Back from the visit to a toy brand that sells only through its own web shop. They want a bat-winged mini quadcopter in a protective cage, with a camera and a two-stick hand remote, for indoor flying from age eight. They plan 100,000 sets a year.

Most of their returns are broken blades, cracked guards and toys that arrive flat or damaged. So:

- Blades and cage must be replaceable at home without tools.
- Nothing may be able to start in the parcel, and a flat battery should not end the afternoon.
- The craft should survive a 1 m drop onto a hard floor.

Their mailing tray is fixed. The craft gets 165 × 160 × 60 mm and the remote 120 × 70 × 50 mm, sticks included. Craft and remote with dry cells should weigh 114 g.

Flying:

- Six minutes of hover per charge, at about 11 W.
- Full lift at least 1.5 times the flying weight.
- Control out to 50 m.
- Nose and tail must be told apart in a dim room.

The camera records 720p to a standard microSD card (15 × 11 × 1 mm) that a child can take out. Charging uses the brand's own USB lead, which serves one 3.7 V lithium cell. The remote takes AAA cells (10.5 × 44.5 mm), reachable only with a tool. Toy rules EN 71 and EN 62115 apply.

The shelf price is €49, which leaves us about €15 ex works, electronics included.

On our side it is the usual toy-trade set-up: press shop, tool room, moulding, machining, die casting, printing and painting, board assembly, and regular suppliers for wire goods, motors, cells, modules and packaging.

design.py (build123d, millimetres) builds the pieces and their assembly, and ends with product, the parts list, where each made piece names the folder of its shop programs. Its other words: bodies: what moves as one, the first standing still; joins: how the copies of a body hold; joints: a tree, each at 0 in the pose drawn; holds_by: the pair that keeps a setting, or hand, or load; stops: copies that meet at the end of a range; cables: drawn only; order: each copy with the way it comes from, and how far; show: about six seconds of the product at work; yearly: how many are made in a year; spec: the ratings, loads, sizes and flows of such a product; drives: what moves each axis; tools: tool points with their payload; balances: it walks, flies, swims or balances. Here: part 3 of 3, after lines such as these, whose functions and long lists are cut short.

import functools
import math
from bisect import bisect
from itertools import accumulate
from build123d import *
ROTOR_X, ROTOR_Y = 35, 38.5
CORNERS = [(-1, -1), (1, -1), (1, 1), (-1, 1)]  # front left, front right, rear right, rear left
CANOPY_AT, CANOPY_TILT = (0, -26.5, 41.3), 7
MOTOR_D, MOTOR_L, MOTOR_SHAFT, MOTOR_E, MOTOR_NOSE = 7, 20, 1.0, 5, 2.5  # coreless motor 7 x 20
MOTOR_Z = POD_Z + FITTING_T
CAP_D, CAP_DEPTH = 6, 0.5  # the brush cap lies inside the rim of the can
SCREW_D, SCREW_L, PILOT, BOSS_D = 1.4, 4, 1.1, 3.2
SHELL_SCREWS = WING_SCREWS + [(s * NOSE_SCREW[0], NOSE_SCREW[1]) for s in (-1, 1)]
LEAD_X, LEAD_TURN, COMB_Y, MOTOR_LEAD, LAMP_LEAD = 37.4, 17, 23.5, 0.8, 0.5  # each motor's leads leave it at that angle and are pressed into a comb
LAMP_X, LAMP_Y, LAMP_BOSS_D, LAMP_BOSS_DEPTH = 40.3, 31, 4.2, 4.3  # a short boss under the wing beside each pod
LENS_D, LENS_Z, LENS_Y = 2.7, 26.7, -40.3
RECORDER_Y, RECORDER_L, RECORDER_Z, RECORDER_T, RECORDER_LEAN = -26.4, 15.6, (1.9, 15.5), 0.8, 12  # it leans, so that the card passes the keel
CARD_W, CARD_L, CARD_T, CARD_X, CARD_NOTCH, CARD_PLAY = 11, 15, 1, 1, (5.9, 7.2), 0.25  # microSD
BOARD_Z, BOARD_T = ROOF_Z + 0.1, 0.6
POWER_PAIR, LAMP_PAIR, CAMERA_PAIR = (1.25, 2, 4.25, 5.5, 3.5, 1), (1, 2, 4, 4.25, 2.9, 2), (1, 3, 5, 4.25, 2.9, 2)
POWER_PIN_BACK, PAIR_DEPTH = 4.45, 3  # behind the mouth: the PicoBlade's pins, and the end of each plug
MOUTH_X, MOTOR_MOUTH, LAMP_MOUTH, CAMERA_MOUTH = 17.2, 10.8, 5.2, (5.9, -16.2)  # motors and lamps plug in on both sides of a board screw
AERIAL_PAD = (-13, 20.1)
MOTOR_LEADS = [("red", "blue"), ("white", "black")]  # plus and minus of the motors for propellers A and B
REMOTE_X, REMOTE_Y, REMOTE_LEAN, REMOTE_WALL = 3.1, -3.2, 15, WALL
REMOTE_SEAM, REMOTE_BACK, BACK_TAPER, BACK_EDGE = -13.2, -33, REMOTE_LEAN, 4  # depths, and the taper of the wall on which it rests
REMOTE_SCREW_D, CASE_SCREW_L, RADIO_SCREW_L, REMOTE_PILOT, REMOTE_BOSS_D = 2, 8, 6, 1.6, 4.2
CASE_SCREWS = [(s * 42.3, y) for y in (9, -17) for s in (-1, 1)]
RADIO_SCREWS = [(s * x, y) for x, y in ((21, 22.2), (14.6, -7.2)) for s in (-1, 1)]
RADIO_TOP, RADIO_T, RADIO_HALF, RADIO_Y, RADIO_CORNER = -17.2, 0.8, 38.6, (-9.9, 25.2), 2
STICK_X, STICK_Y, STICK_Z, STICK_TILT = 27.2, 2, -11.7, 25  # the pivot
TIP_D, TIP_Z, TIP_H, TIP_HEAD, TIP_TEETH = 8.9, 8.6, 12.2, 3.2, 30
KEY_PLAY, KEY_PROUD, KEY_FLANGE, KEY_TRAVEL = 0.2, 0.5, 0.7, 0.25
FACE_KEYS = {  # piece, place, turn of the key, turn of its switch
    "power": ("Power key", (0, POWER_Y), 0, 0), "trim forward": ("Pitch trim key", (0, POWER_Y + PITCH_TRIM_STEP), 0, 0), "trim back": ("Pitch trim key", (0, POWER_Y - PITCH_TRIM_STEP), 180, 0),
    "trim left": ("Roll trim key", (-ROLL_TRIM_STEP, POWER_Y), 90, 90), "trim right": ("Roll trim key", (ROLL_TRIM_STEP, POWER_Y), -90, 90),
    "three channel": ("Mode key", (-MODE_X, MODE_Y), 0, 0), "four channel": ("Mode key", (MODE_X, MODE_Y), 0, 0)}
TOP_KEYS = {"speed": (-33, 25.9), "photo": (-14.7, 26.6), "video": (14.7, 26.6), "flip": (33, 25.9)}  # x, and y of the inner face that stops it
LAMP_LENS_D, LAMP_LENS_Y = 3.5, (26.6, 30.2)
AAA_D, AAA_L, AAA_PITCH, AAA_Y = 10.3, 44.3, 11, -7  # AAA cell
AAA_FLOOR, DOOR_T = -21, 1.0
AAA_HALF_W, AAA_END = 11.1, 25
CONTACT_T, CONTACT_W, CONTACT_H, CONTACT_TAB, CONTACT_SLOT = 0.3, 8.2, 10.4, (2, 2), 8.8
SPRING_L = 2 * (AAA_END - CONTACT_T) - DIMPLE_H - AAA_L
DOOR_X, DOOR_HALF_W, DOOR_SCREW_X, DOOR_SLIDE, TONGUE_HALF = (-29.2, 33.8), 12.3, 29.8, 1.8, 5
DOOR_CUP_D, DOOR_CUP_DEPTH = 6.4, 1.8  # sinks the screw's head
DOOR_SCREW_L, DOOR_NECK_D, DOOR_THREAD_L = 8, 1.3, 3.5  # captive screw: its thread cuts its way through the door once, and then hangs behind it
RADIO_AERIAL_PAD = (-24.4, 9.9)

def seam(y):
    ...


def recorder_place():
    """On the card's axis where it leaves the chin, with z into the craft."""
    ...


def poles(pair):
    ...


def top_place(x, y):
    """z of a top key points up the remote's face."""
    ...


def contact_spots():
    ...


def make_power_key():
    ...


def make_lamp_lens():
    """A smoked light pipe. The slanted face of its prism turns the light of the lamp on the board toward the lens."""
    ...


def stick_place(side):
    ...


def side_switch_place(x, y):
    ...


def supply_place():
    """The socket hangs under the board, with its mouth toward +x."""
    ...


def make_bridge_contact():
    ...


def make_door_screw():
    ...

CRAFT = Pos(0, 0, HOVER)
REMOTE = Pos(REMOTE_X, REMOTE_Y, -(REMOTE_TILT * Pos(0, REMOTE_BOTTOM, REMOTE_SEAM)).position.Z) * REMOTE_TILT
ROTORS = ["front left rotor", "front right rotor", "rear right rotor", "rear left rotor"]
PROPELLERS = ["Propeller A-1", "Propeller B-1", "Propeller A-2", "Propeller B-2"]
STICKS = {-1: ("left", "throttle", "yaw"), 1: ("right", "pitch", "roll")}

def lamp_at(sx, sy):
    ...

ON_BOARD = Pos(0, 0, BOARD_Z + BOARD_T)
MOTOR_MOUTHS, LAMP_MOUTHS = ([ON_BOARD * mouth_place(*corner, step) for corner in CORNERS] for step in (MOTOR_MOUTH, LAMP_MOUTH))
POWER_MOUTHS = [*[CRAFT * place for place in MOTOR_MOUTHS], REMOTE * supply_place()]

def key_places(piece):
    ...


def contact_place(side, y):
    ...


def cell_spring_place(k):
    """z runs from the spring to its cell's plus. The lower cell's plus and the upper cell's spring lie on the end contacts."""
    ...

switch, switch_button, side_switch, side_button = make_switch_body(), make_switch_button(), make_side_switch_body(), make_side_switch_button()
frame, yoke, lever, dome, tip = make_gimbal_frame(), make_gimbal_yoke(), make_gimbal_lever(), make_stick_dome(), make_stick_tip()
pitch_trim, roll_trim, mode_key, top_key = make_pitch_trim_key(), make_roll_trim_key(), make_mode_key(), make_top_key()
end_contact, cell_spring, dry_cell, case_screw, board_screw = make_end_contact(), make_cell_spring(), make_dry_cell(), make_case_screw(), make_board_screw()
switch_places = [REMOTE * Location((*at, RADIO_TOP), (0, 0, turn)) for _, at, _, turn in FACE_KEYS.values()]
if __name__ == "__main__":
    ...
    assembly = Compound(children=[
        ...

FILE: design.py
        *[REMOTE * stick_place(side) * frame for side in STICKS],  # Stick module frame
        *[REMOTE * stick_place(side) * yoke for side in STICKS],  # Stick module yoke
        *[REMOTE * stick_place(side) * lever for side in STICKS],  # Stick module lever
        *[REMOTE * stick_place(side) * dome for side in STICKS],  # Stick dome
        *[REMOTE * stick_place(side) * Pos(0, 0, TIP_Z) * tip for side in STICKS],  # Stick tip
        *[place * switch for place in switch_places],  # Face switch body
        *[place * switch_button for place in switch_places],  # Face switch button
        *[REMOTE * side_switch_place(*at) * side_switch for at in TOP_KEYS.values()],  # Top switch body
        *[REMOTE * side_switch_place(*at) * side_button for at in TOP_KEYS.values()],  # Top switch button
        key_places("Power key")[0] * make_power_key(),  # Power key-1
        *[place * pitch_trim for place in key_places("Pitch trim key")],  # Pitch trim key
        *[place * roll_trim for place in key_places("Roll trim key")],  # Roll trim key
        *[place * mode_key for place in key_places("Mode key")],  # Mode key
        *[REMOTE * top_place(*at) * top_key for at in TOP_KEYS.values()],  # Top key
        REMOTE * top_place(0, LAMP_LENS_Y[0]) * make_lamp_lens(),  # Lamp lens-1
        *[contact_place(1, y) * end_contact for y in contact_spots()],  # End contact
        contact_place(-1, AAA_Y) * make_bridge_contact(),  # Bridge contact-1
        *[cell_spring_place(k) * cell_spring for k in (0, 1)],  # Cell spring
        *[cell_spring_place(k) * Pos(0, 0, SPRING_L) * dry_cell for k in (0, 1)],  # Dry cell
        *[REMOTE * Location((x, y, REMOTE_SEAM - 1 - REMOTE_WALL), (180, 0, 0)) * case_screw for x, y in CASE_SCREWS],  # Case screw
        *[REMOTE * Location((x, y, RADIO_TOP - RADIO_T), (180, 0, 0)) * board_screw for x, y in RADIO_SCREWS],  # Remote screw
        REMOTE * Location((DOOR_SCREW_X, AAA_Y, REMOTE_BACK + DOOR_CUP_DEPTH), (180, 0, 0)) * make_door_screw(),  # Door screw-1
    ])


# ---------------------------------------------------------------- product
def point(place, *at):
    return [round(v, 3) for v in (place * Pos(*at)).position]


def way(place, *along):
    return [round(v, 5) for v in ((place * Pos(*along)).position - place.position).normalized()]


def copies(piece, count):
    return [f"{piece}-{k + 1}" for k in range(count)]


def made(piece, material, finish, **more):
    return {piece: {"folder": piece.lower().replace(" ", "_"), "material": material, "finish": finish, **more}}


def lead(place, d, colour, start, points, end):
    """A wire through the points, which leaves along start and arrives along end."""
    points = [Vector(p) for p in points]
    ways = [Vector(start), *((b - p).normalized() + (p - a).normalized() for a, p, b in zip(points, points[1:], points[2:])), Vector(end)]
    return {"d": d, "finish": f"{colour} plastic", "through": [["frame", point(place, *p), way(place, *w)] for p, w in zip(points, ways)]}


def plug_ends(place, pair):
    """Where the leads enter a small plug."""
    return [tuple((place * Pos(x, -pair[-1], pair[-2] / 2)).position) for x in poles(pair)]


def pair_of_leads(d, colours, start, run, sx, ends):
    """Two leads side by side along the run (x, y, z, half their distance), which is mirrored by sx, and into a plug at the flight board's side."""
    points = [Vector(sx * x, y, z) for x, y, z, _ in run]
    across = [Vector(a.Y - b.Y, b.X - a.X).normalized() for a, b in zip([points[0], *points], [*points[1:], Vector(ends[0])])]
    return [lead(CRAFT, d, colour, start, [*(p + n * s * row[3] for p, n, row in zip(points, across, run)), end], (-sx, 0, 0)) for s, colour, end in zip((1, -1), colours, ends)]


def craft_leads():
    up, top, cap, leads = (0, 0, 1), BOARD_Z + BOARD_T, MOTOR_Z + MOTOR_L - CAP_DEPTH, []
    turn, half = math.radians(LEAD_TURN), MOTOR_LEAD / 2 + 0.02
    for k, (sx, sy) in enumerate(CORNERS):
        comb = seam(sy * COMB_Y) - 1.3
        run = [(ROTOR_X + out * math.sin(turn), sy * (ROTOR_Y - out * math.cos(turn)), cap + rise, half) for out, rise in ((0, 0), (2.5, 2.5))]
        run += [(LEAD_X - 0.2, sy * LAMP_Y, cap + 2.7, half), (LEAD_X, sy * COMB_Y, comb + MOTOR_LEAD / 2, half - 0.02)]
        run += [(x, y, top + 1.7, half) for x, y in ([(35.5, 18), (30, 15.5), (24, 16)] if sy > 0 else [(35.5, -17.5), (31, -10.5), (25, -6)])]
        leads += pair_of_leads(MOTOR_LEAD, MOTOR_LEADS[k % 2], up, run, sx, plug_ends(MOTOR_MOUTHS[k], POWER_PAIR))
        run = [(LAMP_X, sy * (LAMP_Y - 1.15), lamp_at(sx, sy)[2] + 0.7, 0.6), (LAMP_X, sy * COMB_Y, comb + LAMP_LEAD / 2, LAMP_LEAD / 2)]
        run += [(x, y, top + 1.6, 0.3) for x, y in ([(39, 16), (33, 11.3), (26, 10.4)] if sy > 0 else [(42, -17), (42.3, -10), (38, -3.5), (28, 0)])]
        leads += pair_of_leads(LAMP_LEAD, ("red", "black"), (0, -sy, 0), run, sx, plug_ends(LAMP_MOUTHS[k], LAMP_PAIR))
    face, edge = -CARD_T / 2 - CARD_PLAY, RECORDER_Z[1] - 0.4
    for k, (end, colour) in enumerate(zip(plug_ends(ON_BOARD * Pos(CAMERA_MOUTH), CAMERA_PAIR), ("red", "yellow", "black"))):
        run = [point(recorder_place(), face, 1 - k, edge), (1.5 + 0.3 * k, RECORDER_Y + 1.5 - k, 37.6), (end[0], end[1] - 3, end[2] + 0.3), end]
        leads.append(lead(CRAFT, LAMP_LEAD, colour, way(recorder_place(), 1, 0, 0), run, (0, 1, 0)))
    ribbon = point(recorder_place(), face - RECORDER_T - 0.6, -6, 11.75)
    leads.append(lead(CRAFT, 0.25, "orange", up, [(-2, LENS_Y + 4.3, LENS_Z + 3), (-3.2, LENS_Y + 4.8, 32.4), ribbon], (0, 1, 0)))
    leads.append(lead(CRAFT, 0.5, "white", up, [(*AERIAL_PAD, top), (-11.5, 22.5, 38), (-4, 30.5, 38.3), (10, 30, 37.6)], (1, -0.3, 0)))
    return leads


def remote_leads():
    """The cells' leads lie in a loop, long enough for the rear housing to lie beside the front one while their plug goes in."""
    tab, leads = AAA_FLOOR + CONTACT_TAB[1] - 0.5, []
    for s, y, end, colour in zip((1, -1), contact_spots(), plug_ends(supply_place(), POWER_PAIR), ("red", "black")):
        run = [(AAA_END, y, tab), (AAA_END + 4.5, y, tab - 0.8), (36.3 + 0.5 * s, 1.5, -23.5), (34.5 + 0.5 * s, 11, -27), (23, 19 + 0.5 * s, -29.5), (10, 18.5 + 0.5 * s, -29.5)]
        run += [(7.5 - 0.5 * s, 12.5, -29), (14, 8.5 - 0.5 * s, -28), (25, end[1] - 2, -26), (27.5, end[1] - 0.5, -22.5), (24.5, end[1], end[2] - 0.2), end]
        leads.append(lead(REMOTE, 0.6, colour, (1, 0, 0), run, (-1, 0, 0)))
    x, y = RADIO_AERIAL_PAD
    return leads + [lead(REMOTE, 0.5, "white", (0, 0, -1), [(x, y, RADIO_TOP - RADIO_T), (x - 1.5, y + 3, -23), (x + 3, 21, -24), (x + 17, 22, -24)], (1, 0, 0))]


MOTOR = "coreless motor 7 x 20, shaft 1, 3.7 V, 48000 rpm free, 0.84 ohm, 1.1 A rated, 4.4 A stalled; in pairs, seen on the shaft's end: clockwise (red plus, blue minus) and anticlockwise (white plus, black minus)"
CELL = "lithium polymer pouch cell 701730, 3.7 V, 300 mAh, 30 C, 60 C burst, with 15 A protection board and thermistor"
CAMERA = "720p camera module with recorder and push-push microSD socket, 3.7 V 0.6 W"
GIMBAL = "two-axis stick module 13 mm, two 10k potentiometers, spring return"
SWITCH = "tactile switch 6 x 6 x 13, surface mount, 1.6 N, spring return"
SIDE_SWITCH = "tactile switch 6 x 6 x 4.3, right angle, 1.6 N, spring return"
CONNECTORS = [  # use, series, grams of socket and plug
    ("Power", "PicoBlade 1.25, two poles, keyed, side entry, 2.5 A", (0.06, 0.04)), ("Lamp", "SH 1.0, two poles, keyed, side entry, 1 A", (0.05, 0.02)),
    ("Camera", "SH 1.0, three poles, keyed, side entry, 1 A", (0.06, 0.03))]
PLUGS = [  # use, number, place
    *[("Power", k, place) for k, place in enumerate(POWER_MOUTHS, 1)], *[("Lamp", k, place) for k, place in enumerate(LAMP_MOUTHS, 1)], ("Camera", 1, Location())]
PLUG_STEPS = {f"{use} plug-{k}": {"put": [f"{use} plug-{k}"], "from": way(place, 0, -1, 0), "travel": PAIR_DEPTH + 1} for use, k, place in PLUGS}
CELL_PLUG = f"Power plug-{len(POWER_MOUTHS)}"

BLACK, GREY = "#2b2b2e plastic", "#3a3a3c plastic"
FACE, BACK = way(REMOTE, 0, 0, 1), way(REMOTE, 0, 0, -1)
UP, DOWN = [0, 0, 1], [0, 0, -1]
KEY_COPIES = ["Power key-1", *copies("Pitch trim key", 2), *copies("Roll trim key", 2), *copies("Mode key", 2)]
KEYS = [  # name, key, switch, its number, place, the way it is pressed
    *[(f"{name} key", cap, "Face switch", k + 1, point(REMOTE, *row[1], 0), BACK) for k, ((name, row), cap) in enumerate(zip(FACE_KEYS.items(), KEY_COPIES))],
    *[(f"{name} key", f"Top key-{k + 1}", "Top switch", k + 1, point(REMOTE, *at, REMOTE_SEAM), way(REMOTE, 0, -1, 0)) for k, (name, at) in enumerate(TOP_KEYS.items())]]
STICK_JOINTS = [  # name, on, moves, stick number, axis in the module
    joint for k, (side, (hand, along, across)) in enumerate(STICKS.items()) for joint in (
        ((across, along)[k], "frame", f"{hand} yoke", k + 1, way(REMOTE * stick_place(side), 1, 0, 0), side),
        ((along, across)[k], f"{hand} yoke", f"{hand} stick", k + 1, way(REMOTE * stick_place(side), 0, 1, 0), side))]


def spin(turns):
    return {name: 360 * turns for name in ROTORS}


product = {
    "name": "Bat-wing micro quadcopter with cage and remote",
    "yearly": 100000,
    "balances": True,
    "pieces": {
        **made("Lower shell", "ABS", BLACK), **made("Upper shell", "ABS", BLACK), **made("Canopy", "PC", "#141416 plastic"), **made("Cage", "PP", BLACK),
        **made("Propeller A", "PA6", "clear"), **made("Propeller B", "PA6", "clear"), **made("Battery holder", "ABS", BLACK), **made("Battery lid", "ABS", BLACK),
        **made("Flight board", "FR4", "green"), **made("Sensor foam", "foam", "black foam"),
        "Motor can": {"bought": MOTOR, "material": "steel, nickel plated", "finish": "nickel", "grams": 3.31},
        "Motor shaft": {"bought": MOTOR, "material": "stainless steel", "finish": "steel", "grams": 0.18},
        "Battery socket": {"bought": "battery socket with two 1 mm banana contacts, keyed, right angle, 9 A, 15 A peak", "material": "PA6", "finish": "white plastic", "grams": 0.3},
        "Battery plug": {"bought": "battery plug with two 1 mm banana contacts, keyed, 9 A, 15 A peak", "material": "PA6", "finish": "white plastic", "grams": 0.2},
        **{f"{use} {half}": {"bought": f"{half} {series}", "material": "PA6", "finish": "white plastic", "grams": grams} for use, series, weights in CONNECTORS for half, grams in zip(("socket", "plug"), weights)},
        "Flight cell": {"bought": CELL, "material": "foil pouch, lithium polymer", "finish": "silver foil", "grams": 6.8},
        "Cell protection board": {"bought": CELL, "material": "circuit board under polyimide tape", "finish": "yellow tape", "grams": 0.4},
        "Camera head": {"bought": CAMERA, "material": "PC", "finish": "black plastic", "grams": 0.3},
        "Camera recorder": {"bought": CAMERA, "material": "FR4", "finish": "red plastic", "grams": 1.1},
        "Memory card": {"bought": "microSD card 32 GB", "material": "epoxy", "finish": "black plastic", "grams": 0.25},
        "White lamp": {"bought": "LED 1.8 mm, white, 3 V 10 mA", "material": "epoxy", "finish": "clear", "grams": 0.03},
        "Red lamp": {"bought": "LED 1.8 mm, red, 2 V 10 mA", "material": "epoxy", "finish": "red plastic", "grams": 0.03},
        "Craft screw": {"bought": f"TAPPING {SCREW_D}x{SCREW_L}"},
        **made("Remote front", "ABS", GREY), **made("Remote rear", "ABS", GREY), **made("Face panel", "PC", "#47474a plastic"), **made("Battery door", "ABS", GREY),
        **made("Power key", "ABS", GREY), **made("Pitch trim key", "ABS", GREY), **made("Roll trim key", "ABS", GREY), **made("Mode key", "ABS", GREY), **made("Top key", "ABS", GREY),
        **made("Lamp lens", "PC", "#47474a plastic"), **made("Stick dome", "ABS", BLACK), **made("Stick tip", "aluminium 5052-H32", "aluminium"),
        **made("Radio board", "FR4", "green"), **made("End contact", "steel DC01", "nickel"), **made("Bridge contact", "steel DC01", "nickel"), **made("Cell spring", "spring steel", "nickel"),
        "Stick module frame": {"bought": GIMBAL, "material": "steel", "finish": "steel", "grams": 3},
        "Stick module yoke": {"bought": GIMBAL, "material": "acetal (POM)", "finish": "white plastic", "grams": 0.3},
        "Stick module lever": {"bought": GIMBAL, "material": "acetal (POM)", "finish": "black plastic", "grams": 0.3},
        "Face switch body": {"bought": SWITCH, "material": "PA6", "finish": "black plastic", "grams": 0.2},
        "Face switch button": {"bought": SWITCH, "material": "PA6", "finish": "black plastic", "grams": 0.12},
        "Top switch body": {"bought": SIDE_SWITCH, "material": "PA6", "finish": "black plastic", "grams": 0.35},
        "Top switch button": {"bought": SIDE_SWITCH, "material": "PA6", "finish": "black plastic", "grams": 0.05},
        "Dry cell": {"bought": "CELL AAA", "grams": 11.5},
        "Case screw": {"bought": f"TAPPING {REMOTE_SCREW_D}x{CASE_SCREW_L}"},
        "Remote screw": {"bought": f"TAPPING {REMOTE_SCREW_D}x{RADIO_SCREW_L}"},
        "Door screw": {"bought": f"captive tapping screw {REMOTE_SCREW_D} x {DOOR_SCREW_L}, necked to {DOOR_NECK_D}", "material": "steel", "finish": "zinc steel", "grams": 0.2,
                       "threads": [{"male": True, "d": REMOTE_SCREW_D, "pitch": -0.6, "from": [0, 0, DOOR_THREAD_L - DOOR_SCREW_L], "to": [0, 0, -DOOR_SCREW_L]}]},
    },
    "bodies": {
        "frame": ["Lower shell-1"],
        **{name: [f"Motor shaft-{k + 1}", PROPELLERS[k]] for k, name in enumerate(ROTORS)},
        **{f"{hand} yoke": [f"Stick module yoke-{k + 1}"] for k, (hand, *_) in enumerate(STICKS.values())},
        **{f"{hand} stick": [f"Stick module lever-{k + 1}", f"Stick dome-{k + 1}", f"Stick tip-{k + 1}"] for k, (hand, *_) in enumerate(STICKS.values())},
        **{name: [cap, f"{switch} button-{k}"] for name, cap, switch, k, *_ in KEYS},
    },
    # The catches of cage and battery holder are ramps that a firm pull undoes. Cell, foam and face panel are stuck on with tape. The contacts hold by their teeth
    "joins": [
        ["Canopy-1", "Upper shell-1", "glue"], ["Cage-1", "Lower shell-1", "snap"], ["Battery holder-1", "Lower shell-1", "snap"],
        *[[can, "Lower shell-1", "press"] for can in copies("Motor can", 4)],
        *[[prop, f"Motor shaft-{k + 1}", "press"] for k, prop in enumerate(PROPELLERS)],
        *[[part, "Lower shell-1", "glue"] for part in ["Camera head-1", "Camera recorder-1", *copies("White lamp", 2), *copies("Red lamp", 2)]],
        ["Memory card-1", "Camera recorder-1", "snap"], ["Sensor foam-1", "Flight board-1", "glue"], ["Battery socket-1", "Flight board-1", "solder"],
        ["Flight cell-1", "Battery holder-1", "glue"], ["Battery plug-1", "Cell protection board-1", "solder"], ["Battery lid-1", "Battery holder-1", "weld"],
        *[[f"{use} socket-{k}", "Radio board-1" if f"{use} plug-{k}" == CELL_PLUG else "Flight board-1", "solder"] for use, k, _ in PLUGS],
        *[[f"{use} plug-{k}", f"{use} socket-{k}", "press"] for use, k, _ in PLUGS],
        ["Face panel-1", "Remote front-1", "glue"],
        *[[part, "Radio board-1", "solder"] for part in [*copies("Stick module frame", 2), *copies("Face switch body", 7), *copies("Top switch body", 4)]],
        *[[f"Stick dome-{k}", f"{other}-{k}", "press"] for k in (1, 2) for other in ("Stick module lever", "Stick tip")],
        *[[plate, "Remote rear-1", "press"] for plate in [*copies("End contact", 2), "Bridge contact-1"]],
        ["Cell spring-1", "Bridge contact-1", "solder"], ["Cell spring-2", "End contact-2", "solder"],
    ],
    # Springs inside the bought modules and switches return sticks and keys when the hand lets go. A key only lies on its button, and floats 0.3 under its stop
    "joints": [
        *[{"name": name, "type": "hinge", "on": "frame", "moves": name, "at": point(CRAFT, sx * ROTOR_X, sy * ROTOR_Y, MOTOR_Z), "axis": [0, 0, sx * sy]} for name, (sx, sy) in zip(ROTORS, CORNERS)],
        *[{"name": name, "type": "hinge", "on": on, "moves": moves, "at": point(REMOTE * stick_place(side), 0, 0, 0), "axis": axis, "range": [-STICK_TILT, STICK_TILT], "holds_by": "hand"} for name, on, moves, k, axis, side in STICK_JOINTS],
        *[{"name": name, "type": "slide", "on": "frame", "moves": name, "at": at, "axis": axis, "range": [0, KEY_TRAVEL], "holds_by": "hand"} for name, _, _, _, at, axis in KEYS],
    ],
    "stops": [{"joint": name, "at": s * STICK_TILT, "between": [f"Stick tip-{k}", "Remote front-1"]} for name, _, _, k, *_ in STICK_JOINTS for s in (-1, 1)],
    # The craft of 56 g hovers at 20500 rpm, with 0.55 mN m and 0.85 A a motor: 2.7 A from the cell, six minutes.
    # With the cell at 3.5 V, full throttle gives 28000 rpm, 1.1 mN m, 1.6 A and 24 g a rotor or more: 1.7 times the weight. Each motor runs one way only.
    "drives": [{"joint": name, "by": [f"Motor can-{k + 1}", f"Motor shaft-{k + 1}"], "rated": 0.0007, "peak": 0.0011, "speed": 28000 * 6, "brake": False} for k, name in enumerate(ROTORS)],
    "tools": [{"on": "Camera head-1", "at": point(CRAFT, 0, LENS_Y, LENS_Z), "payload_kg": 0}],
    # Craft, VBAT: the pouch cell, 3.7 V, 9 A rated, through its protection board (15 A), its plug and socket J1 (9 A). Full thrust takes 6.6 A, or 7 A on a fresh cell, and no step of the throttle more than 8.3 A.
    #   Fitting the pack switches the craft on, and pulling it cuts everything; it is packed apart, and charged outside on a USB lead, which is left out. The motors are armed only by a paired remote with its throttle down.
    #   At 3.2 V, or after two idle minutes, U1 lets the recorder close its file, switches camera and lamps off, and sleeps: the board then takes 0.03 mA.
    #   Each motor: plus on VBAT, minus on its MOSFET Q1 to Q4 (5 A, flywheel diode, gate pull-down) and a 20 milliohm shunt, by a pair of 0.8 mm leads and a plug (2.5 A).
    #   The shafts point down, so the clockwise motors (red and blue) drive propellers A, front left and rear right, and the anticlockwise ones (white and black) drive propellers B.
    #   U1 reads each shunt in every pulse and holds the motor to 2 A; a motor whose current shows for 0.2 s that it stands stops all four, and has by then warmed by under 1 K.
    #   Four lamps, 8 mA each: resistors on VBAT, switched by Q5, by pairs of 0.5 mm leads and plugs. Camera, 160 mA: VBAT through its switch Q6, trigger and ground, by three 0.5 mm leads and a plug; its head by a ribbon.
    # Craft, +3V0: regulator U5, 40 mA, for the controller U1, the radio U2 with its wire aerial, the inertial sensor U3 and the barometer U4. There are no brakes or encoders.
    # Remote, +3V0: two AAA cells, 60 mA, by two 0.6 mm leads and a plug, through fuse F1 and reverse block Q1, for controller, radio, sticks, keys, buzzer, the pilot lamp, and the signs' eight lamps on shift register U3.
    "cables": craft_leads() + remote_leads(),
    # Motors, lamps and camera come with their leads and plugs, and the cells' leads are soldered to the contacts beforehand. Each pair is pressed into its comb as its plug goes in
    "order": [
        {"put": ["Lower shell-1"]},
        *[{"put": [f"Motor can-{k}", f"Motor shaft-{k}"], "from": UP, "travel": 35} for k in (1, 2, 3, 4)],
        {"put": [*copies("White lamp", 2), *copies("Red lamp", 2)], "from": UP, "travel": 10},
        {"put": ["Camera head-1", "Camera recorder-1"], "from": UP, "travel": 20},
        {"group": "flight board", "steps": [{"put": ["Flight board-1"]}, {"put": ["Battery socket-1"], "from": DOWN, "travel": 5},
                                            {"put": [*copies("Power socket", 4), *copies("Lamp socket", 4), "Camera socket-1", "Sensor foam-1"], "from": UP, "travel": 5}]},
        {"put": ["@flight board"], "from": UP, "travel": 15},
        {"put": copies("Craft screw", 2), "from": UP, "travel": 12},
        *[step for plug, step in PLUG_STEPS.items() if plug != CELL_PLUG],
        {"put": ["Upper shell-1"], "from": UP, "travel": 15},
        {"put": copies("Craft screw", 2 + len(SHELL_SCREWS))[2:], "from": DOWN, "travel": 25},
        {"put": ["Canopy-1"], "from": way(Rot(CANOPY_TILT, 0, 0), 0, 0, 1), "travel": 12},
        {"put": ["Cage-1"], "from": DOWN, "travel": 22},
        {"put": PROPELLERS, "from": DOWN, "travel": 16},
        {"put": ["Memory card-1"], "from": way(recorder_place(), 0, 0, -1), "travel": 18},
        {"group": "cell", "steps": [{"put": ["Flight cell-1", "Cell protection board-1"]}, {"put": ["Battery plug-1"], "from": [0, -1, 0], "travel": 5}]},
        {"group": "battery", "steps": [{"put": ["Battery holder-1"]}, {"put": ["@cell"], "from": UP, "travel": 12}, {"put": ["Battery lid-1"], "from": UP, "travel": 5}]},
        {"put": ["@battery"], "from": [0, 1, 0], "travel": 62},
        *[{"group": f"stick {k}", "steps": [{"put": [f"Stick dome-{k}"]}, {"put": [f"Stick tip-{k}"], "from": FACE, "travel": 10}]} for k in (1, 2)],
        {"group": "radio", "steps": [
            {"put": ["Radio board-1"]},
            {"put": [f"Power socket-{len(POWER_MOUTHS)}"], "from": BACK, "travel": 5},
            *[{"put": [f"{switch} body-{k}", f"{switch} button-{k}"], "from": FACE, "travel": 15} for _, _, switch, k, *_ in KEYS],
            *[{"put": [f"Stick module {part}-{k}" for part in ("frame", "yoke", "lever")], "from": FACE, "travel": 15} for k in (1, 2)],
            *[{"put": [f"@stick {k}"], "from": FACE, "travel": 15} for k in (1, 2)]]},
        {"group": "bridge", "steps": [{"put": ["Bridge contact-1"]}, {"put": ["Cell spring-1"], "from": [1, 0, 0], "travel": 5}]},
        {"group": "minus", "steps": [{"put": ["End contact-2"]}, {"put": ["Cell spring-2"], "from": [-1, 0, 0], "travel": 5}]},
        {"group": "back", "steps": [{"put": ["Remote rear-1"]}, *[{"put": [plate], "from": BACK, "travel": 16} for plate in ("End contact-1", "@minus", "@bridge")]]},
        {"group": "remote", "steps": [
            {"put": ["Remote front-1"]},
            {"put": ["Lamp lens-1", *copies("Top key", 4)], "from": BACK, "travel": 8},
            {"put": KEY_COPIES, "from": BACK, "travel": 20},
            {"put": ["@radio"], "from": BACK, "travel": 35},
            {"put": copies("Remote screw", 4), "from": BACK, "travel": 12},
            PLUG_STEPS[CELL_PLUG],
            {"put": ["@back"], "from": BACK, "travel": 15},
            {"put": copies("Case screw", 4), "from": BACK, "travel": 30},
            {"put": copies("Dry cell", 2), "from": BACK, "travel": 15},
            {"put": ["Battery door-1"], "path": [[DOOR_SLIDE, 0, 0], [8 * v for v in BACK]]},
            {"put": ["Door screw-1"], "from": BACK, "travel": 12},
            {"put": ["Face panel-1"], "from": FACE, "travel": 15}]},
        {"put": ["@remote"], "from": [0, -1, 0], "travel": 110},
    ],
    "show": [
        {"move": {"power key": KEY_TRAVEL}, "light": True, "seconds": 0.4},
        {"move": {"power key": 0, "throttle": -STICK_TILT, **spin(1)}, "seconds": 1},
        {"move": {"throttle": -10, "pitch": -STICK_TILT, **spin(4)}, "seconds": 1.2, "steady": True},
        {"move": {"pitch": 0, "roll": STICK_TILT, **spin(7)}, "seconds": 1.2, "steady": True},
        {"move": {"roll": 0, "yaw": -20, "flip key": KEY_TRAVEL, **spin(10)}, "seconds": 1.2, "steady": True},
        {"move": {"yaw": 0, "throttle": 0, "flip key": 0, **spin(13)}, "seconds": 1.2, "steady": True},
    ],
    "spec": {"grams": 113.7, "volts": 3.7, "watts": 11, "run_hours": 0.1},
}
